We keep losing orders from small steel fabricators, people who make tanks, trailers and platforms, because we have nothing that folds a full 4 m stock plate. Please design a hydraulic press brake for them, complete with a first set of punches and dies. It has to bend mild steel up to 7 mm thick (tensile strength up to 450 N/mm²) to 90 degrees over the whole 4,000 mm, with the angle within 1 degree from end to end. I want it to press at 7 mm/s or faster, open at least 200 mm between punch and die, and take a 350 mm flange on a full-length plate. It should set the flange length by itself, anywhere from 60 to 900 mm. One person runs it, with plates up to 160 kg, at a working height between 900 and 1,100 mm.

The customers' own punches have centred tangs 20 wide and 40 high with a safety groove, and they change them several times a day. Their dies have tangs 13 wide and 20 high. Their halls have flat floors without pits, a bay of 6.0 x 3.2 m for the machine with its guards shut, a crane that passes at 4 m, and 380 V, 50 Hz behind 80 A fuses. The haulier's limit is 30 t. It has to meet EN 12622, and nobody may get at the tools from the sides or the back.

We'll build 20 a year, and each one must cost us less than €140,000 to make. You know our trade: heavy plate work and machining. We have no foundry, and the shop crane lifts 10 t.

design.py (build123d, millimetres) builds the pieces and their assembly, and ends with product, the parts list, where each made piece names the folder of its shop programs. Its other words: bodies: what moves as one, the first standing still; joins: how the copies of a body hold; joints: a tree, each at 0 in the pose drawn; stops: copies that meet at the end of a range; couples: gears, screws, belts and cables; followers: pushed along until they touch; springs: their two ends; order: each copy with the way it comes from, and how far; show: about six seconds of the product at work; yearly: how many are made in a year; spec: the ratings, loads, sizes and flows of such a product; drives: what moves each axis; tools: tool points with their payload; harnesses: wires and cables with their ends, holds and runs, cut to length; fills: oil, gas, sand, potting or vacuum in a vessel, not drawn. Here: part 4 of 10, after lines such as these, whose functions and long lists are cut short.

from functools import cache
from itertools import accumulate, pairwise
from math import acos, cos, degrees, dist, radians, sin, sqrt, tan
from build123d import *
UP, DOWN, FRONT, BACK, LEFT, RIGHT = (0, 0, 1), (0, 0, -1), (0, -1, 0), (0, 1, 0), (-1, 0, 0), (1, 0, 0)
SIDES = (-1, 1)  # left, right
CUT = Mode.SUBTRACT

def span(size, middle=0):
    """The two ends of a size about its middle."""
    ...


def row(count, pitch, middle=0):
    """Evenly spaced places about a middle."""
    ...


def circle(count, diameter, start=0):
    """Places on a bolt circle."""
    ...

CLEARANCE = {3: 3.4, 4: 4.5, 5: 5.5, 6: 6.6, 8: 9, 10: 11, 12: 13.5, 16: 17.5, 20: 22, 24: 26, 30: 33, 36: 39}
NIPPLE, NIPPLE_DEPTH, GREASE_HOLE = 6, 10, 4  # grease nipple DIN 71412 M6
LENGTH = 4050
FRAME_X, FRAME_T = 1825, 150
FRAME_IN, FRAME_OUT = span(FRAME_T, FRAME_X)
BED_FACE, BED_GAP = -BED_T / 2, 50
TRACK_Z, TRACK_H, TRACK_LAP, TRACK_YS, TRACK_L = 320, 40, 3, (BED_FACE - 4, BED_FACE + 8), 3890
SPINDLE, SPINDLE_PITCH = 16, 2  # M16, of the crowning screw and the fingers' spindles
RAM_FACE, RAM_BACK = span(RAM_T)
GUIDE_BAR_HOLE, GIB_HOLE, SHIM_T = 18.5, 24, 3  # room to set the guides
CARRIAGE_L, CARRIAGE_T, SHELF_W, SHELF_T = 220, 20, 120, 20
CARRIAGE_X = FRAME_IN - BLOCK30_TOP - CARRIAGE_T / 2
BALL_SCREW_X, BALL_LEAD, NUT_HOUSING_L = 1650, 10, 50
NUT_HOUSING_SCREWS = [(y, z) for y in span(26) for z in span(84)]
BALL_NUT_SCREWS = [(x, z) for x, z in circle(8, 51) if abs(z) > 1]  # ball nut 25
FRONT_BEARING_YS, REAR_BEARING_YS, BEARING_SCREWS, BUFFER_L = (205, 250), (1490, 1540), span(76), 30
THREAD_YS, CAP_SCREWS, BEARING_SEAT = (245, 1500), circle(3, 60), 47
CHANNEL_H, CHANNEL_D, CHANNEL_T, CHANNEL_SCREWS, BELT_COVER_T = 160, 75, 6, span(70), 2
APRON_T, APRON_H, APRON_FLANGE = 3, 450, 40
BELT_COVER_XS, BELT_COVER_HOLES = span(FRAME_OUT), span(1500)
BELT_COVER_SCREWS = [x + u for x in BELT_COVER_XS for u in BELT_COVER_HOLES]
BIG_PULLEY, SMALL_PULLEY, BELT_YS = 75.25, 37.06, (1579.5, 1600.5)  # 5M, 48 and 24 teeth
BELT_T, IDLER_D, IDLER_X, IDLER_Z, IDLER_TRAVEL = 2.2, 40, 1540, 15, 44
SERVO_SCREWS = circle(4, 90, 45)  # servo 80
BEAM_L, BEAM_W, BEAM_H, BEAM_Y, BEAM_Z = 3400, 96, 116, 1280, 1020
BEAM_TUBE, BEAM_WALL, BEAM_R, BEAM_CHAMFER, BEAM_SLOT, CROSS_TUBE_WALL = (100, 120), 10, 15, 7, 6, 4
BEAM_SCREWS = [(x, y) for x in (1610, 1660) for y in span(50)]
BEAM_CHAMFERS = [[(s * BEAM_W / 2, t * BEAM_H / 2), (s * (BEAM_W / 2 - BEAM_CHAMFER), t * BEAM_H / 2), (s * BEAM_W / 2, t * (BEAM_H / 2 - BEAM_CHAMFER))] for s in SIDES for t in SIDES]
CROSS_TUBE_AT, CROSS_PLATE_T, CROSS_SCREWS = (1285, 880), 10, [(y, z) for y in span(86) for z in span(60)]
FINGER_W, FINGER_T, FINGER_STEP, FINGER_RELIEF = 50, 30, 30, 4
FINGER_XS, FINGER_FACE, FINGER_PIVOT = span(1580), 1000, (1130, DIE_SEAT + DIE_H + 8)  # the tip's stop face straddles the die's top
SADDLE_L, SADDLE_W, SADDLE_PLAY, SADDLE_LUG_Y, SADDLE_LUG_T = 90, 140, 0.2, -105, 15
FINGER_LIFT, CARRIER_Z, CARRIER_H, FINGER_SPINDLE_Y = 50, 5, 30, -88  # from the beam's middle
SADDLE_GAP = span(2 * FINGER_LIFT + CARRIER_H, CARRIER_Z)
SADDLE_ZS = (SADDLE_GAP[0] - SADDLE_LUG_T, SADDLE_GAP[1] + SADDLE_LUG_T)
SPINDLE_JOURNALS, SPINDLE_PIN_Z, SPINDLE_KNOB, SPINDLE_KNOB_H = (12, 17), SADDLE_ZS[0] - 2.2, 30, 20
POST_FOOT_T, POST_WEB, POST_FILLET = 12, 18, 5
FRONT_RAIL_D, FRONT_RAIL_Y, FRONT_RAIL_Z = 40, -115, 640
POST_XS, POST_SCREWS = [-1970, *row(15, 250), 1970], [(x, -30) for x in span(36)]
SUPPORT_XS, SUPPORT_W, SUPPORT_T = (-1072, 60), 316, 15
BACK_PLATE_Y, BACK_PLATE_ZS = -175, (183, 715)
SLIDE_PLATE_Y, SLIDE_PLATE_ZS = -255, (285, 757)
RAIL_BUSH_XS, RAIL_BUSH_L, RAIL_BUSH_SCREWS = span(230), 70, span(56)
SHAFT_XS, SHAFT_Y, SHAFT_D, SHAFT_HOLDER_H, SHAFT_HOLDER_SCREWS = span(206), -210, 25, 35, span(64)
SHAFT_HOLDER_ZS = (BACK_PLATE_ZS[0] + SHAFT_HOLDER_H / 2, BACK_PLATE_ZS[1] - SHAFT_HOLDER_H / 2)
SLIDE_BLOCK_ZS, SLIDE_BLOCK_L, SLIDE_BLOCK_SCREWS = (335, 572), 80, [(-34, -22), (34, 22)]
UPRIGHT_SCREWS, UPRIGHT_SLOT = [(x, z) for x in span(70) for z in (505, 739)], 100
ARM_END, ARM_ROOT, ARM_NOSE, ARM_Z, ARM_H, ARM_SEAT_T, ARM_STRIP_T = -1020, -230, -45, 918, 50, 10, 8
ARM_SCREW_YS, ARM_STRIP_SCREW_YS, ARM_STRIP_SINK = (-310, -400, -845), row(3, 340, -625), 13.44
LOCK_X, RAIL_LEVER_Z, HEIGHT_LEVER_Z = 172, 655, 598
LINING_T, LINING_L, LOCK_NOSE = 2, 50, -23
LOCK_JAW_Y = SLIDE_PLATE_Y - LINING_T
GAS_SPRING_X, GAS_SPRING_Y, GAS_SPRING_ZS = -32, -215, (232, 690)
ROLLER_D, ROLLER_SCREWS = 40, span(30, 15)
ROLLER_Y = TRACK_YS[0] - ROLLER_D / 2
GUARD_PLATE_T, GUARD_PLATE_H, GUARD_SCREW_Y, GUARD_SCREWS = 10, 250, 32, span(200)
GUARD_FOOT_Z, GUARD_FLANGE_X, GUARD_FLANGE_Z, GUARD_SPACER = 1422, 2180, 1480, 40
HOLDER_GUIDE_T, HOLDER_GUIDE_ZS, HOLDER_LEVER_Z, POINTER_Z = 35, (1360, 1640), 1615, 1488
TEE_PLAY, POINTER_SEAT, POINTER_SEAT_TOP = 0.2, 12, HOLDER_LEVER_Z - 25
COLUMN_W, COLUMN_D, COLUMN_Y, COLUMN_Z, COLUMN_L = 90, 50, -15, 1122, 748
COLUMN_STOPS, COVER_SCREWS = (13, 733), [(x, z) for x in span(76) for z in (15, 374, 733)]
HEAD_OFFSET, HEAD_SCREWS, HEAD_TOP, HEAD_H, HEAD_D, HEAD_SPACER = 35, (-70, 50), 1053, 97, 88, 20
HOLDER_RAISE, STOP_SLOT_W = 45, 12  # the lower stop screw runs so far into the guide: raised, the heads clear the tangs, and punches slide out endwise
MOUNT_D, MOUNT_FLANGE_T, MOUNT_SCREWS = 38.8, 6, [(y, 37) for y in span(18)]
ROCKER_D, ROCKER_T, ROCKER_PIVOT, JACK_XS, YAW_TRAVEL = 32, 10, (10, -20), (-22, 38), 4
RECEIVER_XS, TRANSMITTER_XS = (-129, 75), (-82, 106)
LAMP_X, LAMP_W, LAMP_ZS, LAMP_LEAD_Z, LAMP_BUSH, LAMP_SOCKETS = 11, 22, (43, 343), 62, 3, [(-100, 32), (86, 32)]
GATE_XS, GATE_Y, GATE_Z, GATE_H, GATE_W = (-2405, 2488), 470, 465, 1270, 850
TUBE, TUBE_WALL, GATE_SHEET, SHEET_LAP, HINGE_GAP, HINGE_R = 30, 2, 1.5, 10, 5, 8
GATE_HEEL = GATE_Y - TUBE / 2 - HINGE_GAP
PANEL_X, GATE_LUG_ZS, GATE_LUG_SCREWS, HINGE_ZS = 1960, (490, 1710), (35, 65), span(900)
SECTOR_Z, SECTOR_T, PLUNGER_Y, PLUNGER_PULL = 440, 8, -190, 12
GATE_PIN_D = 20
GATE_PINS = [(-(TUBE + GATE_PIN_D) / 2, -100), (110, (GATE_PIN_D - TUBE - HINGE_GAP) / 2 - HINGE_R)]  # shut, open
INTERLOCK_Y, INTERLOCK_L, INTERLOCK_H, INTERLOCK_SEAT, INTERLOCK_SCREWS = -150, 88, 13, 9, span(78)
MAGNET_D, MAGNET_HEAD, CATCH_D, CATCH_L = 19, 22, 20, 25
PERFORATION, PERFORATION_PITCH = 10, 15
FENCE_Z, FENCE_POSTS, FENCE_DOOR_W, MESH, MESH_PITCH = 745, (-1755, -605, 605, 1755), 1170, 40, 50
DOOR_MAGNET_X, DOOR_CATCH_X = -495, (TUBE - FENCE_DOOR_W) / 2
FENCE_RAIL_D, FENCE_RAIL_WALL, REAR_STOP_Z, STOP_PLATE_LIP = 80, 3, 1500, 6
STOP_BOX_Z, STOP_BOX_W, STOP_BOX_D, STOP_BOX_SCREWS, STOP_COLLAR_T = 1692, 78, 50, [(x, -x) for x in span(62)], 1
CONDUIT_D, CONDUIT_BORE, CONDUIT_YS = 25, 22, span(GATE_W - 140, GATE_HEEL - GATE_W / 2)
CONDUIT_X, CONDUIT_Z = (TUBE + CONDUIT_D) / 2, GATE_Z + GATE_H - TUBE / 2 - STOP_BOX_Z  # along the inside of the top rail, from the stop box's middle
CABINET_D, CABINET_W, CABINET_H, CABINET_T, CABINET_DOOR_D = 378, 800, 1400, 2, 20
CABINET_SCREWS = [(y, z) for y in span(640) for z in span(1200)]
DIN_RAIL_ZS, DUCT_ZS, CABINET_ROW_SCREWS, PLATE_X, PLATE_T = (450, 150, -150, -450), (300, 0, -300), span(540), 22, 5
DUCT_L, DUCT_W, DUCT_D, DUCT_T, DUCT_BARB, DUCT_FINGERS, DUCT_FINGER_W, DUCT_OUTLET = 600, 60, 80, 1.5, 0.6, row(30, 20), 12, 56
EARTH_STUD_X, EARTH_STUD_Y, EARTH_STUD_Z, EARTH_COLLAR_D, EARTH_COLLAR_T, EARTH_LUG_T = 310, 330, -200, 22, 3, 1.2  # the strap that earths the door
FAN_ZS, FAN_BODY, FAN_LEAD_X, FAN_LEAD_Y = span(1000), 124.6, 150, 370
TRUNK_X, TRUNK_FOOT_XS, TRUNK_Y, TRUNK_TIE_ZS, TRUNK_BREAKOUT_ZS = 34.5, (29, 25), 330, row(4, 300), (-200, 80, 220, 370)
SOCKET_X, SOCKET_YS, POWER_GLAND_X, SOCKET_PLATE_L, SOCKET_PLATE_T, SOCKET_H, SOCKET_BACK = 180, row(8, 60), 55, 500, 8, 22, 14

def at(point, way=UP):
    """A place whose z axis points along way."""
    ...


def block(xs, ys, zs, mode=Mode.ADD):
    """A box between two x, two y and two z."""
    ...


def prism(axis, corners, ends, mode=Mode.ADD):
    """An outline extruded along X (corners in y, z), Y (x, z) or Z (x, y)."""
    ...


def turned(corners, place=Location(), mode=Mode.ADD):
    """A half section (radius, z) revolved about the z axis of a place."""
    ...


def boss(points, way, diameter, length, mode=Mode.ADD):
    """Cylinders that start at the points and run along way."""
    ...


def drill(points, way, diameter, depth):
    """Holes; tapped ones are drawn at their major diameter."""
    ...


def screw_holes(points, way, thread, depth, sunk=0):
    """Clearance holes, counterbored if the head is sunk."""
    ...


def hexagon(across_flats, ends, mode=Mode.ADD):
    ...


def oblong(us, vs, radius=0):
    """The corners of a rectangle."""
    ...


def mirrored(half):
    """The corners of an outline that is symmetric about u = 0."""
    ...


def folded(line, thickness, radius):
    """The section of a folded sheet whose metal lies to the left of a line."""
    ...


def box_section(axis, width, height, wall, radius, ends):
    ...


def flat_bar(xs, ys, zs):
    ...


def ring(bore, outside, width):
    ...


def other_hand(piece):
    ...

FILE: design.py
NUT_HOUSING_HALF = CARRIAGE_X - CARRIAGE_T / 2 - BALL_SCREW_X


@cache
def make_nut_housing():
    """Nut housing 25."""
    with BuildPart() as housing:
        Box(2 * NUT_HOUSING_HALF, NUT_HOUSING_L, 104)
        drill([(0, -NUT_HOUSING_L / 2, 0)], BACK, 40, NUT_HOUSING_L)
        drill([(x, NUT_HOUSING_L / 2, z) for x, z in BALL_NUT_SCREWS], FRONT, 6, 18)
        screw_holes([(-NUT_HOUSING_HALF, y, z) for y, z in NUT_HOUSING_SCREWS], RIGHT, 8, 2 * NUT_HOUSING_HALF)
    return housing.part


@cache
def make_ball_nut():
    with BuildPart() as nut:
        boss([(0, 0, 0)], BACK, 62, 12)
        block(span(48), (0, 12), span(62), Mode.INTERSECT)
        boss([(0, 0, 0)], FRONT, 39.98, 58)
        drill([(0, 12, 0)], FRONT, 25.1, 70)
        x, z = circle(1, 62, 67.5)[0]
        for diameter, depth in ((NIPPLE, 2), (2, 19)):  # flush grease nipple DIN 3405
            drill([(x, 6, z)], (-x, 0, -z), diameter, depth)
        screw_holes([(x, 0, z) for x, z in BALL_NUT_SCREWS], BACK, 6, 12)
    return nut.part


@cache
def make_ball_screw():
    start, end = THREAD_YS
    with BuildPart() as screw:
        turned([(0, start - 20), (10, start - 20), (10, start), (12.5, start), (12.5, end), (10, end), (10, end + 53), (7.5, end + 53),
                (7.5, end + 112), (0, end + 112)], at((0, 0, 0), BACK))
        block(span(5), (end + 68, end + 112), (4.5, 9.5))  # keyed shaft 15
    return screw.part


def bearing_block(ys, buffer_face):
    """Round the screw's axis, with its foot toward +x."""
    foot = FRAME_IN - BALL_SCREW_X
    block((-40, foot), ys, span(100))
    screw_holes([(-40, sum(ys) / 2, z) for z in BEARING_SCREWS], RIGHT, 10, foot + 40)
    drill([(0, ys[0], 0)], BACK, 40, ys[1] - ys[0])
    drill([(CARRIAGE_X - BALL_SCREW_X, ys[buffer_face], 0)], FRONT if buffer_face else BACK, 6, 14)


@cache
def make_front_bearing_block():
    with BuildPart() as housing:
        bearing_block(FRONT_BEARING_YS, 1)
        drill([(0, FRONT_BEARING_YS[1], 0)], FRONT, BEARING_SEAT, 22)  # housing seat 6204, floating
    return housing.part


@cache
def make_rear_bearing_block():
    with BuildPart() as housing:
        bearing_block(REAR_BEARING_YS, 0)
        drill([(0, THREAD_YS[1], 0)], BACK, BEARING_SEAT, 50)  # housing seat 7204, a pair
        drill([(x, REAR_BEARING_YS[1], z) for x, z in CAP_SCREWS], FRONT, 5, 13)
    return housing.part


@cache
def make_bearing_cap():
    spigot = THREAD_YS[1] + 28 - REAR_BEARING_YS[1]
    with BuildPart() as cap:
        turned([(20, spigot), (23.45, spigot), (23.45, 0), (37, 0), (37, 8), (10.5, 8), (10.5, 2), (20, 2)])
        screw_holes([(x, y, 0) for x, y in CAP_SCREWS], UP, 5, 8)
    return cap.part


@cache
def make_buffer():
    with BuildPart() as buffer:
        boss([(0, 0, 0)], UP, 20, BUFFER_L)
        boss([(0, 0, 0)], DOWN, 6, 10)
    return buffer.part


def make_drive_channel():
    low, high = span(CHANNEL_H)
    with BuildPart() as channel:
        prism("X", folded([(CHANNEL_D, high), (0, high), (0, low), (CHANNEL_D, low)], CHANNEL_T, 8), span(2 * FRAME_OUT))
        drill([(0, 0, 0)], BACK, 70.2, CHANNEL_T)
        drill([(x, 0, z) for x, z in SERVO_SCREWS], BACK, 6, CHANNEL_T)
        drill([(s * BALL_SCREW_X, 0, 0) for s in SIDES], BACK, 30, CHANNEL_T)
        with BuildSketch(Plane.XZ):
            with Locations(*[(s * IDLER_X, s * IDLER_TRAVEL / 2) for s in SIDES]):
                SlotCenterToCenter(IDLER_TRAVEL, CLEARANCE[10], rotation=90)
        extrude(amount=-CHANNEL_T, mode=CUT)
        screw_holes([(s * FRAME_X, 0, z) for s in SIDES for z in CHANNEL_SCREWS], BACK, 12, CHANNEL_T)
        drill([(x, CHANNEL_D - 15, low) for x in BELT_COVER_SCREWS], UP, 5, CHANNEL_T)
    return channel.part


@cache
def make_channel_end():
    low, high = span(CHANNEL_H - 2 * CHANNEL_T)
    with BuildPart() as end:
        prism("X", [(CHANNEL_T, low, 9), (CHANNEL_D, low), (CHANNEL_D, high), (CHANNEL_T, high, 9)], span(CHANNEL_T))
    return end.part


@cache
def make_belt_cover():
    """One half; it is pushed over both flanges of the channel and screwed to the lower one."""
    low, high = span(CHANNEL_H + 2 * BELT_COVER_T)
    with BuildPart() as cover:
        prism("X", folded([(-28, low), (4, low), (4, high), (-28, high)], BELT_COVER_T, BELT_COVER_T), span(FRAME_OUT - 1))
        screw_holes([(x, -15, low) for x in BELT_COVER_HOLES], UP, 5, BELT_COVER_T)
    return cover.part


def make_rear_apron():
    """Closes the gap under the drive channel, so that nobody crawls in"""
    with BuildPart() as apron:
        prism("X", folded([(APRON_FLANGE, 0), (0, 0), (0, -APRON_H), (APRON_FLANGE, -APRON_H)], APRON_T, 2 * APRON_T), span(2 * FRAME_OUT))
    return apron.part


def make_servo():
    with BuildPart() as servo:
        prism("Y", oblong(span(80), span(80), 6), (-10, 0))
        prism("Y", mirrored([(15, -40), (40, -15), (40, 15), (15, 40)]), (-140, -10))
        boss([(0, 0, 0)], BACK, 70, 3)
        boss([(0, y, 40) for y in (-80, -120)], UP, 22, 20)
        drill([(0, 3, 0)], FRONT, 19.1, 33)
        screw_holes([(x, 0, z) for x, z in SERVO_SCREWS], FRONT, 6, 10)
    return servo.part


def make_servo_shaft():
    with BuildPart() as shaft:
        boss([(0, -29.9, 0)], BACK, 19, 69.9)
        block(span(6), (10, 40), (6, 12))  # keyed shaft 19
    return shaft.part


@cache
def make_pulley(outside, tracks, bore, key, key_top):
    """Flanged timing pulley with a keyway, and a set screw over the key."""
    width = 21 * tracks
    with BuildPart() as pulley:
        boss([(0, -width / 2, 0)], BACK, outside, width)
        boss([(0, y, 0) for y in (-width / 2, width / 2 - 2)], BACK, outside + 7, 2)
        drill([(0, -width / 2, 0)], BACK, bore, width)
        block(span(key), span(width), (0, key_top), CUT)
        drill([(0, 0, 0)], UP, 4, outside)
    return pulley.part


@cache
def make_belt():
    """Round the motor's pulley, under the idler and round the screw's pulley."""
    with BuildPart() as belt:
        for grow, mode in ((BELT_T, Mode.ADD), (0, CUT)):
            wheels = [(Vector(0, 0), SMALL_PULLEY / 2 + grow), (Vector(IDLER_X, IDLER_Z), grow - BELT_T - IDLER_D / 2), (Vector(BALL_SCREW_X, 0), BIG_PULLEY / 2 + grow)]
            strands = []
            for (a, ra), (b, rb) in pairwise([*wheels, wheels[0]]):
                side = (b - a).normalized().rotate(Axis.Z, degrees(acos((ra - rb) / (b - a).length)))
                strands.append((a + side * ra, b + side * rb))
            with BuildSketch(Plane.XZ):
                with BuildLine():
                    for (start, end), (onward, _) in pairwise([*strands, strands[0]]):
                        Line(start, end)
                        TangentArc(end, onward, tangent=end - start)
                make_face()
            extrude(amount=7.5, both=True, mode=mode)
    return belt.part


@cache
def make_belt_idler():
    """Set in its slot to tension the belt, and locked by a nut."""
    with BuildPart() as idler:
        turned([(0, -18), (5, -18), (5, 0), (11, 0), (11, 1.5), (IDLER_D / 2, 1.5, 1), (IDLER_D / 2, 46.5, 1), (0, 46.5)])
    return idler.part


CROSS_TUBE_HALF = CARRIAGE_X - CARRIAGE_T / 2 - SHIM_T - CROSS_PLATE_T


def make_cross_tube():
    with BuildPart() as tube:
        box_section("X", 60, 100, CROSS_TUBE_WALL, 2 * CROSS_TUBE_WALL, span(2 * CROSS_TUBE_HALF))
    return tube.part


@cache
def make_cross_plate():
    with BuildPart() as plate:
        block(span(CROSS_PLATE_T), span(110), span(110))
        screw_holes([(-CROSS_PLATE_T / 2, y, z) for y, z in (*CROSS_SCREWS, (0, 0))], RIGHT, 8, CROSS_PLATE_T)  # the middle one vents the tube
    return plate.part

def make_gauge_beam():
    """A hollow section, milled on all four sides as a way for the saddles."""
    with BuildPart() as beam:
        box_section("X", *BEAM_TUBE, BEAM_WALL, BEAM_R, span(BEAM_L))
        block(span(BEAM_L), span(BEAM_W), span(BEAM_H), Mode.INTERSECT)
        for corners in BEAM_CHAMFERS:
            prism("X", corners, span(BEAM_L), CUT)
        drill([(x, -BEAM_W / 2, 30) for x in row(79, 40)], BACK, 12, 8)
        drill([(s * x, y, -BEAM_H / 2) for s in SIDES for x, y in BEAM_SCREWS], UP, 8, BEAM_WALL)
    return beam.part


@cache
def make_cross_shim():
    """Ground to the gap that is measured between the carriages, so that nothing strains the rails."""
    with BuildPart() as shim:
        block(span(SHIM_T), span(110), span(110))
        screw_holes([(-SHIM_T / 2, y, z) for y, z in CROSS_SCREWS], RIGHT, 8, SHIM_T)
    return shim.part


FINGER_FORK = oblong(span(FINGER_W + 0.4), span(88, FINGER_PIVOT[0] - BEAM_Y - 11), 10)


@cache
def make_finger_saddle():
    """Slides along the beam; its two lugs carry the spindle that sets the finger's height."""
    front, back = span(SADDLE_W)
    with BuildPart() as saddle:
        block(span(SADDLE_L), (SADDLE_LUG_Y, back), SADDLE_ZS)
        block(span(SADDLE_L), (SADDLE_LUG_Y, front), SADDLE_GAP, CUT)
        prism("X", oblong(span(BEAM_W + SADDLE_PLAY), (-BEAM_H / 2 - SADDLE_PLAY, BEAM_H / 2), 7.5), span(SADDLE_L), CUT)
        for z, way, diameter in zip(SADDLE_ZS, (UP, DOWN), SPINDLE_JOURNALS):
            drill([(0, FINGER_SPINDLE_Y, z)], way, diameter, SADDLE_LUG_T)
        drill([(0, back, 0)], FRONT, 10, back)
    return saddle.part


@cache
def make_finger_carrier():
    """The spindle's nut, with a fork for the finger. Its back slides on the saddle, which takes the push of the sheet."""
    pivot_y, pivot_z = FINGER_PIVOT[0] - BEAM_Y, FINGER_PIVOT[1] - BEAM_Z
    (low, high), front, step, back = span(CARRIER_H, CARRIER_Z), pivot_y - 35, SADDLE_LUG_Y - 2, -SADDLE_W / 2 - 0.05
    with BuildPart() as carrier:
        prism("X", [(front, pivot_z - 27), (step, pivot_z - 27), (step, low), (back, low), (back, high), (front, high)], span(SADDLE_L))
        prism("Z", FINGER_FORK, (pivot_z - FINGER_T / 2, high), CUT)
        drill([(-SADDLE_L / 2, pivot_y, pivot_z)], RIGHT, 12, SADDLE_L)
        drill([(0, FINGER_SPINDLE_Y, high)], DOWN, SPINDLE, CARRIER_H)
    return carrier.part


@cache
def make_finger_spindle():
    """M16, with a hexagon knob; its thread locks itself, and a pin under the lower lug keeps it in."""
    (foot, head), shank, tip = (d / 2 - 0.05 for d in SPINDLE_JOURNALS), SPINDLE / 2, SADDLE_ZS[0] - 9
    (low, high), top = SADDLE_GAP, SADDLE_ZS[1]
    with BuildPart() as spindle:
        turned([(0, tip), (foot - 1, tip), (foot, tip + 1), (foot, low), (shank, low + 2), (shank, high + 5), (head, high + 6), (head, top), (0, top)])
        hexagon(SPINDLE_KNOB, (top, top + SPINDLE_KNOB_H))
        drill([(-shank, 0, SPINDLE_PIN_Z)], RIGHT, 4, SPINDLE)
    return spindle.part


@cache
def make_gauge_finger():
    """Flips up if the flange rises under it; its step carries thin sheet."""
    tip, half = FINGER_FACE - FINGER_PIVOT[0], FINGER_T / 2
    with BuildPart() as finger:
        prism("X", [(tip, -half), (0, -half), (0, half), (tip + FINGER_STEP, half), (tip + FINGER_STEP, 0), (tip, 0)], span(FINGER_W))
        boss([(-FINGER_W / 2, 0, 0)], RIGHT, FINGER_T, FINGER_W)
        drill([(-FINGER_W / 2, 0, 0)], RIGHT, 12.2, FINGER_W)
        drill([(-FINGER_W / 2, tip + FINGER_STEP - FINGER_RELIEF / 2, 0)], RIGHT, FINGER_RELIEF, FINGER_W)  # takes the sheet's burr
    return finger.part


# Front supports; x = 0 is the middle of the carriage

def make_front_rail():
    with BuildPart() as rail:
        boss([(-LENGTH / 2, 0, 0)], RIGHT, FRONT_RAIL_D, LENGTH)
        chamfer(rail.edges().filter_by(GeomType.CIRCLE), 2)
        drill([(x, FRONT_RAIL_D / 2, 0) for x in POST_XS], FRONT, 10, 22)
        for s in SIDES:
            drill([(s * LENGTH / 2, 0, 0)], (-s, 0, 0), 10, 24)
    return rail.part


@cache
def make_rail_post():
    foot, web = BED_FACE - FRONT_RAIL_Y, POST_WEB / 2
    top = foot - POST_FOOT_T
    with BuildPart() as post:
        prism("X", [(foot, -42), (foot, 33), (top, 33), (top, web, POST_FILLET), (15, web), (15, -web), (top, -web, POST_FILLET), (top, -42)], span(60))
        drill([(-30, 0, 0)], RIGHT, FRONT_RAIL_D, 60)
        screw_holes([(0, foot, 0)], FRONT, 10, foot, 10.5)
        screw_holes([(x, foot, z) for x, z in POST_SCREWS], FRONT, 8, POST_FOOT_T)
    return post.part


@cache
def make_rail_stop():
    return ring(CLEARANCE[10], 50, 8)


@cache
def make_rail_bush():
    face = BACK_PLATE_Y + SUPPORT_T - FRONT_RAIL_Y
    with BuildPart() as bush:
        block(span(RAIL_BUSH_L), (face, 13), span(80))
        drill([(-RAIL_BUSH_L / 2, 0, 0)], RIGHT, FRONT_RAIL_D + 0.06, RAIL_BUSH_L)
        drill([(0, face, z) for z in RAIL_BUSH_SCREWS], BACK, 8, 16)
    return bush.part


LOCK_BLOCK_SCREW_ZS = (575, 678)


@cache
def make_support_back_plate():
    (left, right), (low, high) = span(SUPPORT_W), BACK_PLATE_ZS
    with BuildPart() as plate:
        prism("Y", [(left, low), (right, low), (right, 535, 10), (LOCK_X + 20, 560), (LOCK_X + 20, high), (left, high)], (0, SUPPORT_T))
        screw_holes([(x, 0, FRONT_RAIL_Z + z) for x in RAIL_BUSH_XS for z in RAIL_BUSH_SCREWS], BACK, 8, SUPPORT_T)
        screw_holes([(x, 0, TRACK_Z + 30) for x in ROLLER_SCREWS], BACK, 8, SUPPORT_T)
        screw_holes([(LOCK_X, 0, z) for z in LOCK_BLOCK_SCREW_ZS], BACK, 8, SUPPORT_T)
        screw_holes([(LOCK_X, 0, RAIL_LEVER_Z)], BACK, 10, SUPPORT_T)
        drill([(x + u, 0, z) for x in SHAFT_XS for z in SHAFT_HOLDER_ZS for u in SHAFT_HOLDER_SCREWS], BACK, 10, SUPPORT_T)
        drill([(GAS_SPRING_X, 0, GAS_SPRING_ZS[0])], BACK, 8, SUPPORT_T)
    return plate.part


@cache
def make_roller_block():
    """Holds the roller that bears on the bed's track"""
    face = BACK_PLATE_Y + SUPPORT_T - ROLLER_Y
    with BuildPart() as holder:
        block(span(50), (face, 14), span(40))
        drill([(x - sum(ROLLER_SCREWS) / 2, face, 0) for x in ROLLER_SCREWS], BACK, 8, 20)
        drill([(0, 0, -20)], UP, 12, 40)
    return holder.part


@cache
def make_track_roller():
    with BuildPart() as roller:
        turned([(0, -10), (ROLLER_D / 2, -10, 1), (ROLLER_D / 2, 9, 1), (12, 9), (12, 10), (6, 10), (6, 40), (0, 40)])
    return roller.part


@cache
def make_shaft_holder():
    foot = BACK_PLATE_Y - SHAFT_Y
    with BuildPart() as holder:
        prism("Z", mirrored([(14, -22), (22, -12), (22, foot - 26), (44, foot - 26), (44, foot)]), span(SHAFT_HOLDER_H))
        drill([(0, 0, -SHAFT_HOLDER_H / 2)], UP, SHAFT_D, SHAFT_HOLDER_H)
        block(span(2), (-22, 0), span(SHAFT_HOLDER_H), CUT)
        screw_holes([(x, foot, 0) for x in SHAFT_HOLDER_SCREWS], FRONT, 10, 26)
    return holder.part


@cache
def make_support_shaft():
    with BuildPart() as shaft:
        boss([(0, 0, 0)], UP, SHAFT_D, BACK_PLATE_ZS[1] - BACK_PLATE_ZS[0])
        chamfer(shaft.edges().filter_by(GeomType.CIRCLE), 1.5)
    return shaft.part


@cache
def make_slide_block():
    face = SLIDE_PLATE_Y + SUPPORT_T - SHAFT_Y
    with BuildPart() as bush:
        prism("Z", mirrored([(43, face), (43, 5), (24, 22)]), span(SLIDE_BLOCK_L))
        drill([(0, 0, -SLIDE_BLOCK_L / 2)], UP, SHAFT_D + 0.06, SLIDE_BLOCK_L)
        drill([(x, face, z) for x, z in SLIDE_BLOCK_SCREWS], BACK, 8, 18)
    return bush.part


SLIDE_PLATE_SCREWS = [(x + u, z + v) for x in SHAFT_XS for z in SLIDE_BLOCK_ZS for u, v in SLIDE_BLOCK_SCREWS]


@cache
def make_support_slide_plate():
    with BuildPart() as plate:
        block(span(SUPPORT_W), (0, SUPPORT_T), SLIDE_PLATE_ZS)
        screw_holes([(x, 0, z) for x, z in SLIDE_PLATE_SCREWS], BACK, 8, SUPPORT_T, 8)
        drill([(x + shift, 0, z) for x, z in UPRIGHT_SCREWS for shift in (0, 95)], BACK, 12, SUPPORT_T)
        drill([(GAS_SPRING_X, 0, GAS_SPRING_ZS[1])], BACK, 8, SUPPORT_T)
    return plate.part


@cache
def make_support_upright():
    with BuildPart() as upright:
        block(span(104), (-SUPPORT_T, 0), (388, ARM_Z - ARM_SEAT_T))
        with BuildSketch(Plane.XZ):
            with Locations(*[(x, z - UPRIGHT_SLOT / 2) for x, z in UPRIGHT_SCREWS]):
                SlotCenterToCenter(UPRIGHT_SLOT, CLEARANCE[12], rotation=90)
        extrude(amount=SUPPORT_T, mode=CUT)
    return upright.part


@cache
def make_support_brace():
    root, top = SLIDE_PLATE_Y - SUPPORT_T, ARM_Z - ARM_SEAT_T
    with BuildPart() as brace:
        prism("X", [(root, 485), (root, 668), (-592, top), (-822, top)], span(12))
    return brace.part


@cache
def make_arm_seat():
    with BuildPart() as seat:
        block(span(50), (ARM_SCREW_YS[-1] - 20, SLIDE_PLATE_Y), (-ARM_SEAT_T, 0))
        screw_holes([(0, y, 0) for y in ARM_SCREW_YS], DOWN, 8, ARM_SEAT_T)
    return seat.part


@cache
def make_support_arm():
    with BuildPart() as arm:
        prism("Y", mirrored([(34, 0), (34, 22), (29, 22), (29, 16), (20, 16), (20, 38), (29, 38), (29, 32), (34, 32), (34, ARM_H)]), (ARM_END, ARM_ROOT))
        prism("Y", oblong(span(20), (14, 36), 3), (ARM_END, ARM_ROOT), CUT)
        drill([(0, y, 0) for y in ARM_SCREW_YS], UP, 8, 15)
        drill([(0, y, ARM_H) for y in ARM_STRIP_SCREW_YS], DOWN, 6, 15)
    return arm.part


@cache
def make_arm_strip():
    """Wear strip with two raised edges, on which the sheet slides."""
    with BuildPart() as strip:
        prism("Y", mirrored([(38, 0), (38, ARM_STRIP_T + 2), (31, ARM_STRIP_T + 2), (31, ARM_STRIP_T)]), (ARM_END, ARM_NOSE))
        with Locations(*[(0, y, ARM_STRIP_T) for y in ARM_STRIP_SCREW_YS]):
            CounterSinkHole(CLEARANCE[6] / 2, ARM_STRIP_SINK / 2, counter_sink_angle=90)
    return strip.part


@cache
def make_lock_block():
    front = SLIDE_PLATE_Y + SUPPORT_T + LINING_T
    with BuildPart() as lock:
        prism("Z", [(LOCK_NOSE, BACK_PLATE_Y), (LOCK_NOSE, front), (-12, front), (-12, LOCK_JAW_Y + 1), (13, LOCK_JAW_Y + 1), (13, LOCK_JAW_Y),
                    (20, LOCK_JAW_Y), (20, BACK_PLATE_Y)], (562, 690))
        drill([(0, LOCK_JAW_Y, RAIL_LEVER_Z)], BACK, 10, 32)
        screw_holes([(0, BACK_PLATE_Y, RAIL_LEVER_Z)], FRONT, 10, 52)
        drill([(0, LOCK_JAW_Y, HEIGHT_LEVER_Z)], BACK, 10, 28)
        drill([(0, BACK_PLATE_Y, z) for z in LOCK_BLOCK_SCREW_ZS], FRONT, 8, 20)
    return lock.part


@cache
def make_lock_jaw():
    """Rocks on the lock block's heel and pinches the slide plate's edge."""
    with BuildPart() as jaw:
        block((-24, 20), (-10, 0), (572, 690))
        screw_holes([(0, 0, z) for z in (RAIL_LEVER_Z, HEIGHT_LEVER_Z)], FRONT, 10, 10)
    return jaw.part


@cache
def make_lock_lining():
    return flat_bar((LOCK_NOSE, SUPPORT_W / 2 - LOCK_X), (0, LINING_T), span(LINING_L))


@cache
def make_gas_spring_rod():
    foot = BACK_PLATE_Y - GAS_SPRING_Y
    with BuildPart() as rod:
        turned([(0, -10), (14, -10, 4), (14, 10, 4), (7, 10), (7, foot), (4, foot), (4, foot + 13), (0, foot + 13)], at((0, 0, 0), BACK))
        boss([(0, 0, 0)], UP, 10, 300)
    return rod.part


@cache
def make_gas_spring_tube():
    foot = GAS_SPRING_Y - SLIDE_PLATE_Y - SUPPORT_T
    with BuildPart() as tube:
        turned([(0, -12), (14, -12, 3), (14, 14, 3), (7, 14), (7, foot), (4, foot), (4, foot + 13), (0, foot + 13)], at((0, 0, 0), FRONT))
        boss([(0, 0, 0)], DOWN, 22, 300)
        drill([(0, 0, -300)], UP, 10.1, 270)
    return tube.part


# Beam guard

@cache
def make_guard_plate():
    with BuildPart() as plate:
        block(span(GUARD_PLATE_T), (-28, RAM_BACK), span(GUARD_PLATE_H))
        screw_holes([(-GUARD_PLATE_T / 2, GUARD_SCREW_Y, z) for z in GUARD_SCREWS], RIGHT, 10, GUARD_PLATE_T)
    return plate.part


@cache
def make_guard_arm():
    reach = GUARD_FLANGE_X - LENGTH / 2 - GUARD_PLATE_T
    rise = reach * tan(radians(30))
    with BuildPart() as arm:
        prism("Y", [(0, -102), (reach, rise - 102), (reach, rise + 56), (0, 56)], span(15))
    return arm.part


@cache
def make_guard_spacer():
    return ring(CLEARANCE[10], 22, GUARD_SPACER)


def make_guard_adapter():
    with BuildPart() as plate:
        block(span(GUARD_PLATE_T), (-28, 370), span(GUARD_PLATE_H))
        screw_holes([(-GUARD_PLATE_T / 2, GUARD_SCREW_Y + y, z) for z in GUARD_SCREWS for y in range(0, 400, 100)], RIGHT, 10, GUARD_PLATE_T)
    return plate.part


STOP_SLOT, STOP_SLOT_FLOOR = oblong(span(STOP_SLOT_W), (HOLDER_GUIDE_ZS[0] - 10, HOLDER_GUIDE_ZS[0] + HOLDER_RAISE), 5), 25


def tee(grow):
    """The column's dovetail rail, standing from x = 0 toward -x. The lever wedges its far flank, which draws it onto the slot's floor."""
    neck, head = 7 + 4 * grow, 15 + 4 * grow
    return [(-x, y) for y, x in mirrored([(neck, 0), (neck, 3 + 3 * grow), (head, 11 + 3 * grow), (head, 18 + grow)])]


@cache
def make_right_holder_guide():
    """The column's inner face lies on x = 0."""
    front = -COLUMN_D / 2 - 10
    with BuildPart() as guide:
        block((-HOLDER_GUIDE_T, -TEE_PLAY), (front, RAM_BACK - COLUMN_Y), HOLDER_GUIDE_ZS)
        prism("Z", tee(TEE_PLAY), HOLDER_GUIDE_ZS, CUT)
        prism("X", STOP_SLOT, (-STOP_SLOT_FLOOR, 0), CUT)
        block((-HOLDER_GUIDE_T, 0), (front, front + POINTER_SEAT), (HOLDER_GUIDE_ZS[0], POINTER_SEAT_TOP), CUT)
        drill([(-13, front, HOLDER_LEVER_Z)], BACK, 8, 25)
        drill([(-HOLDER_GUIDE_T, GUARD_SCREW_Y - COLUMN_Y, GUARD_FLANGE_Z + z) for z in GUARD_SCREWS], RIGHT, 10, 25)
        drill([(-27, front + POINTER_SEAT, POINTER_Z)], BACK, 4, 12)
    return guide.part


def make_left_holder_guide():
    return other_hand(make_right_holder_guide())


@cache
def make_holder_column():
    with BuildPart() as column:
        box_section("Z", COLUMN_W, COLUMN_D, 5, 6, (0, COLUMN_L))
        prism("Z", [(x - COLUMN_W / 2, y) for x, y in tee(0)], (0, COLUMN_L))
        drill([(-COLUMN_W / 2 - 18, 0, z) for z in COLUMN_STOPS], RIGHT, 6, 16)
        for s in SIDES:
            drill([(x, s * COLUMN_D / 2, z) for x, z in COVER_SCREWS], (0, -s, 0), 4, 10)
        screw_holes([(COLUMN_W / 2, y, z) for y, z in MOUNT_SCREWS], LEFT, 8, 5)
        drill([(LAMP_X, -COLUMN_D / 2, LAMP_LEAD_Z)], BACK, 16, COLUMN_D)  # for the lamp's lead
    return column.part


@cache
def make_holder_cover():
    with BuildPart() as cover:
        prism("Y", oblong(span(COLUMN_W - 1), (0, COLUMN_L), 4), span(2))
        prism("Y", oblong(span(LAMP_W + 1, LAMP_X), (LAMP_ZS[0] - 0.5, LAMP_ZS[1] + 0.5), 1), span(2), CUT)
        screw_holes([(x, 1, z) for x, z in COVER_SCREWS], FRONT, 4, 2)
    return cover.part


@cache
def make_mute_lamp():
    """Lights while the beam guard is muted for the slow stroke."""
    with BuildPart() as lamp:
        block(span(LAMP_W), (-2.5, 0), LAMP_ZS)
        prism("Y", oblong(span(LAMP_W - 10), (LAMP_ZS[0] + 6, LAMP_ZS[1] - 6), 2), (-4, 0))
        boss([(0, 0, LAMP_LEAD_Z)], BACK, 15.6, COLUMN_D + LAMP_BUSH)  # the bush of its lead
    return lamp.part


@cache
def make_holder_scale():
    with BuildPart() as rule:
        block(span(14), (-1, 0), span(730))
        with BuildSketch(Plane.XZ.offset(1)):
            for k, z in enumerate(row(71, 10)):
                with Locations((0, z)):
                    Rectangle(6 if k % 5 else 11, 0.8)
        extrude(amount=-0.3, mode=CUT)
    return rule.part


@cache
def make_right_scale_pointer():
    with BuildPart() as pointer:
        prism("Z", folded([(72, -7), (19, -7), (12, 0), (-7, 0)], 1, 1), span(18))
        prism("Y", [(72, -7), (72, 9), (50, 9)], (-9, -6), CUT)
        screw_holes([(0, 0, 0)], FRONT, 4, 1)
    return pointer.part


def make_left_scale_pointer():
    return other_hand(make_right_scale_pointer())


HEAD_PLATE_Z = HEAD_TOP + HEAD_SPACER


@cache
def make_head_mount():
    """Plugs into the column's lower end, which is z = 0, and seats on it; the rocker is clamped to its lug by the pivot screw."""
    (x, z), front, under = ROCKER_PIVOT, -MOUNT_D / 2, -MOUNT_FLANGE_T
    with BuildPart() as mount:
        prism("Y", [*mirrored([(COLUMN_W / 2, under), (COLUMN_W / 2, 0), (29, 0, 6), (29, 24, 6), (39.9, 24), (39.9, 50)]),
                    (x - 16, under, 6), (x - 16, z - 13), (x + 16, z - 13), (x + 16, under, 6)], span(MOUNT_D))
        block(span(COLUMN_W), (0, MOUNT_D), (2 * z, under), CUT)
        for s in SIDES:
            drill([(40 * s, *place) for place in MOUNT_SCREWS], (-s, 0, 0), 8, 22)
        screw_holes([(x, front, z)], BACK, 8, MOUNT_D, 8)
    return mount.part


@cache
def make_head_rocker():
    """Carries the head. Two jack screws tip it about the pivot; two more push the head's right screw along its slot, which swings the beam sideways."""
    (x, z), low, (left, right) = ROCKER_PIVOT, HEAD_PLATE_Z - COLUMN_Z, (HEAD_OFFSET + u for u in HEAD_SCREWS)
    with BuildPart() as rocker:
        block((left - 10, right + 15), span(ROCKER_D), (low, low + ROCKER_T))
        block(span(28, x), (0, ROCKER_D / 2), (low, z + 10))
        drill([(x, 0, z)], BACK, 8, ROCKER_D)
        drill([(u, 0, low) for u in JACK_XS], UP, 6, ROCKER_T)
        screw_holes([(left, 0, low)], UP, 6, ROCKER_T)
        with BuildSketch(Plane.XY.offset(low)):
            with Locations((right, 0)):
                SlotCenterToCenter(YAW_TRAVEL, CLEARANCE[6], rotation=90)
        extrude(amount=ROCKER_T, mode=CUT)
        drill([(right, -ROCKER_D / 2, low + ROCKER_T / 2)], BACK, 5, ROCKER_D)
    return rocker.part


@cache
def make_head_spacer():
    return ring(CLEARANCE[6], 12, HEAD_SPACER)


def guard_head(ends, window):
    """Housing with end caps, its top on z = 0; the lens looks along window."""
    prism("X", oblong(span(HEAD_D), (-HEAD_H, 0), 5), (ends[0] + 5, ends[1] - 12))
    prism("X", oblong(span(HEAD_D - 4), (2 - HEAD_H, -2), 14), ends)
    drill([(ends[window > 0], 0, -HEAD_H / 2)], (-window, 0, 0), 68, 6)
    drill([(x, 0, 0) for x in HEAD_SCREWS], DOWN, 6, 22)
    boss([(x, 8 - HEAD_D / 2, 0) for x in row(3, 60, sum(ends) / 2)], UP, 8, 3)  # the heads of its own screws


GUARD_DISPLAY = oblong((-32, 36), (-80, -12), 2)


def make_guard_receiver():
    with BuildPart() as head:
        guard_head(RECEIVER_XS, 1)
        prism("Y", GUARD_DISPLAY, span(4, -HEAD_D / 2), CUT)
        boss([(x - 72, -HEAD_D / 2, z - 56) for x, z in circle(4, 34)], FRONT, 12, 3)
    return head.part


def make_guard_display():
    with BuildPart() as window:
        prism("Y", GUARD_DISPLAY, (-HEAD_D / 2, 2 - HEAD_D / 2))
    return window.part


def make_guard_transmitter():
    with BuildPart() as head:
        guard_head(TRANSMITTER_XS, -1)
    return head.part


# Gates and rear fence

def square_tube(axis, length):
    box_section(axis, TUBE, TUBE, TUBE_WALL, 2 * TUBE_WALL, span(length))


def plain_tube(axis, length):
    with BuildPart() as tube:
        square_tube(axis, length)
    return tube.part


@cache
def make_gate_stile():
    return plain_tube("Z", GATE_H)


GATE_POST_H = 1305


@cache
def make_gate_post():
    return plain_tube("Z", GATE_POST_H)


@cache
def make_gate_rail():
    with BuildPart() as tube:
        square_tube("Y", GATE_W - 2 * TUBE)
        for y, diameter in ((PLUNGER_Y, 12), (INTERLOCK_Y, MAGNET_D)):
            drill([(0, GATE_Y + y - GATE_HEEL + GATE_W / 2, -TUBE / 2)], UP, diameter, TUBE_WALL)
    return tube.part


PANEL_OPENINGS = [abs(x) - PANEL_X - TUBE for x in GATE_XS]


@cache
def make_left_panel_rail():
    return plain_tube("X", PANEL_OPENINGS[0])


@cache
def make_right_panel_rail():
    return plain_tube("X", PANEL_OPENINGS[1])


SHEET_H = GATE_H - 2 * (TUBE - SHEET_LAP)


def infill(opening, holes=()):
    """The sheet that fills a frame, with its holes as the face's inner wires."""
    with BuildPart() as sheet:
        rim = Wire.make_rect(opening + 2 * SHEET_LAP, SHEET_H)
        add(Solid.extrude(Face(rim, list(holes)), (0, 0, GATE_SHEET)), clean=False)
    return sheet.part


def perforation(opening):
    rise = PERFORATION_PITCH * sin(radians(60))
    count = int(opening // PERFORATION_PITCH)
    return [Pos(x, y) * Wire.make_circle(PERFORATION / 2) for k, y in enumerate(row(int((GATE_H - 2 * TUBE) // rise), rise)) for x in row(count - k % 2, PERFORATION_PITCH)]


def make_left_gate_sheet():
    return infill(GATE_W - 2 * TUBE)


def make_left_panel_sheet():
    return infill(PANEL_OPENINGS[0])


def make_right_gate_sheet():
    return infill(GATE_W - 2 * TUBE, perforation(GATE_W - 2 * TUBE))


def make_right_panel_sheet():
    return infill(PANEL_OPENINGS[1], perforation(PANEL_OPENINGS[1]))


@cache
def make_fence_sheet():
    """Square mesh"""
    return infill(FENCE_DOOR_W - 2 * TUBE, [Pos(x, y) * Wire.make_rect(MESH, MESH) for x in row(22, MESH_PITCH) for y in row(23, MESH_PITCH)])


@cache
def make_gate_lug():
    thickness = PANEL_X - TUBE / 2 - FRAME_OUT
    with BuildPart() as lug:
        block(span(thickness), (-TUBE / 2, 80), span(40))
        screw_holes([(-thickness / 2, y, 0) for y in GATE_LUG_SCREWS], RIGHT, 12, thickness)
    return lug.part


@cache
def make_gate_sector():
    """Under the post: carries the plunger, the interlock and both stop pins."""
    with BuildPart() as sector:
        prism("Z", [(-60, 25, 10), (-110, -150, 20), (-110, -215, 10), (25, -215, 20), (130, -40, 20), (130, 25, 10)], span(SECTOR_T))
        drill([(0, PLUNGER_Y, -SECTOR_T / 2)], UP, 16, SECTOR_T)
        drill([(x, y, -SECTOR_T / 2) for x, y in GATE_PINS], UP, GATE_PIN_D + 0.3, SECTOR_T)
        drill([(x, INTERLOCK_Y, -SECTOR_T / 2) for x in INTERLOCK_SCREWS], UP, 4, SECTOR_T)
    return sector.part


@cache
def make_dowel(diameter, length):
    with BuildPart() as pin:
        boss([(0, 0, 0)], UP, diameter, length)
    return pin.part


@cache
def make_gate_stop_pin():
    with BuildPart() as pin:
        boss([(0, 0, 0)], UP, GATE_PIN_D, 40)
        chamfer(pin.edges().filter_by(GeomType.CIRCLE), 1)
    return pin.part


@cache
def make_plunger_body():
    with BuildPart() as body:
        turned([(5.05, -28), (14, -28), (14, 0), (8, 0), (8, 16), (5.05, 16), (5.05, 2), (7, 2), (7, -2 - PLUNGER_PULL), (5.05, -2 - PLUNGER_PULL)])
    return body.part


@cache
def make_plunger_pin():
    with BuildPart() as pin:
        turned([(0, -40), (5, -40), (5, -2), (6.9, -2), (6.9, 2), (5, 2), (5, 31), (3, 33), (0, 33)])
        with Locations((0, 0, -45)):
            Sphere(16.5)
    return pin.part


@cache
def make_interlock():
    with BuildPart() as switch:
        prism("Z", oblong(span(INTERLOCK_L), span(25), 4), (0, INTERLOCK_H))
        screw_holes([(x, 0, 0) for x in INTERLOCK_SCREWS], UP, 4, INTERLOCK_H)
        drill([(x, 0, INTERLOCK_SEAT) for x in INTERLOCK_SCREWS], UP, 7.5, INTERLOCK_H)
    return switch.part


@cache
def make_hinge_fixed():
    """Weld-on hinge; both leaves lie on x = -HINGE_R, this one toward +y."""
    with BuildPart() as leaf:
        block((-HINGE_R, 4 - HINGE_R), (0, 21), span(80))
        boss([(0, 0, -40)], UP, 2 * HINGE_R - 1, 80)
        block(span(20), (-10, 9), span(30.4), CUT)
        boss([(0, 0, -20)], UP, 8, 40)
    return leaf.part


@cache
def make_hinge_moving():
    with BuildPart() as leaf:
        block((-HINGE_R, 4 - HINGE_R), (-21, -9), span(80))
        block((-HINGE_R, 4 - HINGE_R), (-9, 0), span(30))
        boss([(0, 0, -15)], UP, 2 * HINGE_R - 1, 30)
        drill([(0, 0, -15)], UP, 8.1, 30)
    return leaf.part


def make_stop_box():
    """Two of the four corner screws go through to the gate; the cable leaves at the back."""
    lid_screws = [(x, -STOP_BOX_D, -z) for x, z in STOP_BOX_SCREWS]
    with BuildPart() as case:
        prism("Y", oblong(span(STOP_BOX_W), span(STOP_BOX_W), 6), (-STOP_BOX_D, 0))
        block(span(STOP_BOX_W), span(1, -STOP_BOX_D / 2), span(STOP_BOX_W), CUT)  # the lid's seam
        prism("Y", oblong(span(STOP_BOX_W - 2), span(STOP_BOX_W - 2), 5), span(1, -STOP_BOX_D / 2))
        screw_holes([(x, 0, z) for x, z in STOP_BOX_SCREWS], FRONT, 4, STOP_BOX_D)
        drill([*lid_screws, *[(x, -STOP_BOX_D, z) for x, z in STOP_BOX_SCREWS]], BACK, 8, 6)
        boss([(x, y + 2, z) for x, y, z in lid_screws], BACK, 7, 4)
        drill([(0, -STOP_BOX_D, 0)], BACK, 22, 8)
        drill([(0, -2, 0)], FRONT, 48, STOP_BOX_D - 10)
        drill([(CONDUIT_X, 0, CONDUIT_Z)], FRONT, 12, 20)
        block((0, CONDUIT_X), (-20, -10), (0, CONDUIT_Z), CUT)
    return case.part


def make_stop_box_plate():
    """One corner is cut away for the gland"""
    low, high = span(STOP_BOX_W)
    with BuildPart() as plate:
        prism("Y", [(low - STOP_PLATE_LIP, low, 6), (high, low, 6), (high, TUBE / 2), (TUBE / 2, TUBE / 2, 6), (TUBE / 2, high), (low - STOP_PLATE_LIP, high, 6)], (0, SECTOR_T))
        drill([(x, 0, z) for x, z in STOP_BOX_SCREWS], BACK, 4, SECTOR_T)
    return plate.part


def make_gate_conduit():
    return ring(CONDUIT_BORE, CONDUIT_D, CONDUIT_YS[1] - CONDUIT_YS[0])


@cache
def make_fence_rail():
    """It lies flat, to take a push on the fence."""
    with BuildPart() as tube:
        box_section("X", FENCE_RAIL_D, TUBE, FENCE_RAIL_WALL, 2 * FENCE_RAIL_WALL, span(2 * FRAME_OUT))
        drill([(s * FRAME_X, FENCE_RAIL_D / 2, 0) for s in SIDES], FRONT, 17, FENCE_RAIL_D / 2)
        screw_holes([(s * FRAME_X, 0, 0) for s in SIDES], FRONT, 10, FENCE_RAIL_D)  # the heads bear on the inner wall
    return tube.part


@cache
def make_fence_post():
    return plain_tube("Z", GATE_H + 2 * HINGE_GAP)


@cache
def make_door_rail():
    with BuildPart() as tube:
        square_tube("X", FENCE_DOOR_W - 2 * TUBE)
        drill([(DOOR_MAGNET_X, -TUBE / 2, 0)], BACK, MAGNET_D, TUBE_WALL)
    return tube.part


def make_door_stop():
    """The rear door's upper corner shuts against it; it carries the door's magnet and, over a window, the interlock"""
    with BuildPart() as stop:
        block((FENCE_POSTS[1], DOOR_MAGNET_X + 50), (-SECTOR_T, 0), (-20, 50))
        drill([(DOOR_MAGNET_X + x, 0, 0) for x in INTERLOCK_SCREWS], FRONT, 4, SECTOR_T)
        for x, diameter in ((DOOR_MAGNET_X, MAGNET_HEAD + 6), (DOOR_CATCH_X, CATCH_D + 0.2)):
            drill([(x, 0, 0)], FRONT, diameter, SECTOR_T)
    return stop.part


# Cabinet

def make_cabinet_shell():
    front, back = span(CABINET_W)
    with BuildPart() as shell:
        prism("Z", folded([(CABINET_D, back - 25), (CABINET_D, back), (0, back), (0, front), (CABINET_D, front), (CABINET_D, front + 25)], CABINET_T, 2), span(CABINET_H - 2 * CABINET_T))
        screw_holes([(0, y, z) for y, z in CABINET_SCREWS], RIGHT, 12, CABINET_T)
        for z in FAN_ZS:
            block(span(125, CABINET_D / 2), (back - CABINET_T, back), span(125, z), CUT)
    return shell.part


@cache
def make_cabinet_cap():
    """The floor; turned over, the roof. Its lip carries the door's seal."""
    with BuildPart() as cap:
        prism("Y", folded([(0, -CABINET_T / 2), (CABINET_D, -CABINET_T / 2), (CABINET_D, 24)], CABINET_T, 2), span(CABINET_W - 51))
        block((0, CABINET_D - 5), span(CABINET_W), span(CABINET_T))
        prism("Z", oblong((POWER_GLAND_X - 25, SOCKET_X + 25), span(SOCKET_PLATE_L - 30), 5), span(CABINET_T), CUT)
    return cap.part


LOCK_Y, ISOLATOR_Y, ISOLATOR_Z, DOOR_SQUEEZE = 50 - CABINET_W / 2, 110, DIN_RAIL_ZS[3], 1


def make_cabinet_door():
    width, height = CABINET_W / 2, CABINET_H / 2
    with BuildPart() as door:
        prism("Z", folded([(0, -width), (CABINET_DOOR_D, -width), (CABINET_DOOR_D, width), (0, width)], CABINET_T, 2), span(CABINET_H - 8))
        prism("Y", folded([(0, -height), (CABINET_DOOR_D, -height), (CABINET_DOOR_D, height), (0, height)], CABINET_T, 2), span(CABINET_W - 8))
        drill([(CABINET_DOOR_D, LOCK_Y, 0), (CABINET_DOOR_D, ISOLATOR_Y, ISOLATOR_Z)], LEFT, 22.5, CABINET_T)
    return door.part


def make_door_seal():
    """A channel, open toward the inside, which the cabinet's lips press from 25 to 20; it is drawn all but pressed"""
    rim = lambda inset, radius: oblong(span(CABINET_W - 2 * inset), span(CABINET_H - 2 * inset), radius)
    with BuildPart() as seal:
        prism("X", rim(5, 18), (-DOOR_SQUEEZE, CABINET_DOOR_D))
        prism("X", rim(18, 5), (-DOOR_SQUEEZE, CABINET_DOOR_D), CUT)
        prism("X", rim(8, 15), (3 - DOOR_SQUEEZE, CABINET_DOOR_D - 3), CUT)
    return seal.part


def make_lock_barrel():
    with BuildPart() as barrel:
        turned([(5.05, -21), (11, -21), (11, 0), (14, 0), (14, 5), (5.05, 5)])
    return barrel.part


def make_lock_cam():
    with BuildPart() as cam:
        boss([(-24, 0, 0)], RIGHT, 10, 30)
        block((5.1, 24), span(8), span(44))
        block((-27.5, -24), span(7), span(7))
        drill([(-28, 0, 0)], RIGHT, 4, 14)
    return cam.part


def make_lock_tongue():
    with BuildPart() as tongue:
        prism("X", oblong((-38, 10), span(20), 6), (-28, -24))
        for s in SIDES:
            prism("Y", [(-24, 2 * s), (-24, 10 * s), (-27.5, 10 * s)], (-38, -11), CUT)  # ramps that draw the door in
        prism("Z", [(-24, -31), (-24, -38), (-27, -38)], span(20), CUT)
        boss([(-24, 0, 0)], RIGHT, 18, 2.9)
        drill([(-24, 0, 0)], RIGHT, 10, 3)
        block((-28, -24), span(7), span(7), CUT)
    return tongue.part


def make_mounting_plate():
    with BuildPart() as plate:
        block((-PLATE_T, 0), span(CABINET_W - 100), span(CABINET_H - 120))
        screw_holes([(0, y, z) for y, z in CABINET_SCREWS], LEFT, 12, PLATE_T)
        drill([(0, y, z) for y in CABINET_ROW_SCREWS for z in (*DIN_RAIL_ZS, *DUCT_ZS)], LEFT, 5, PLATE_T)
        drill([(0, y, z) for s in SIDES for y in span(20, s * TRUNK_Y) for z in TRUNK_TIE_ZS], LEFT, 8, PLATE_T)  # for cable ties
    return plate.part

@cache
def make_plate_spacer():
    return ring(CLEARANCE[12], 30, PLATE_X - PLATE_T - CABINET_T)


@cache
def make_din_rail():
    with BuildPart() as rail:
        prism("Y", [(x, z) for z, x in mirrored([(13.5, 0), (13.5, 6.5), (17.5, 6.5), (17.5, 7.5), (12.5, 7.5), (12.5, 1)])], span(600))  # DIN rail 35 x 7.5
        screw_holes([(0, y, 0) for y in CABINET_ROW_SCREWS], RIGHT, 5, 1)
    return rail.part


def make_wire_duct(level):
    """Slotted duct under the rail of that level; its fingers end in beads for the lid, and are broken out where wires leave."""
    outer, inner = DUCT_W / 2, DUCT_W / 2 - DUCT_T
    with BuildPart() as duct:
        prism("Y", [(x, z) for z, x in mirrored([(outer, 0), (outer, 10), (inner, 10), (inner, 1)])], span(DUCT_L))
        for up, rail in ((1, level), (-1, level + 1)):
            outlets = [y for gear in SWITCHGEAR.values() if gear[5] == rail for middle in gear[6] for y in wire_outlets(gear[2], middle)]
            fingers = [y for y in DUCT_FINGERS if all(abs(y - outlet) > DUCT_OUTLET / 2 for outlet in outlets)]
            with Locations(*[(DUCT_D / 2, y, up * (inner + outer) / 2) for y in fingers]):
                Box(DUCT_D, DUCT_FINGER_W, DUCT_T)
            with Locations(*[(DUCT_D - 1, y, up * outer) for y in fingers]):
                Box(2, DUCT_FINGER_W, 2 * DUCT_BARB)
        screw_holes([(0, y, 0) for y in CABINET_ROW_SCREWS], RIGHT, 5, 1)
    return duct.part


@cache
def make_duct_lid():
    """Its lips spring in behind the beads."""
    lip = DUCT_W / 2 + DUCT_BARB
    with BuildPart() as lid:
        prism("Y", [(x, z) for z, x in mirrored([(lip, 0), (lip, -2), (DUCT_W / 2, -2), (lip, -5), (lip + 1, -5), (lip + 1, DUCT_T)])], span(DUCT_L))
    return lid.part


@cache
def make_earth_stud():
    with BuildPart() as stud:
        boss([(0, 0, 0)], UP, EARTH_COLLAR_D, EARTH_COLLAR_T)
        boss([(0, 0, 0)], UP, 6, 16)
    return stud.part
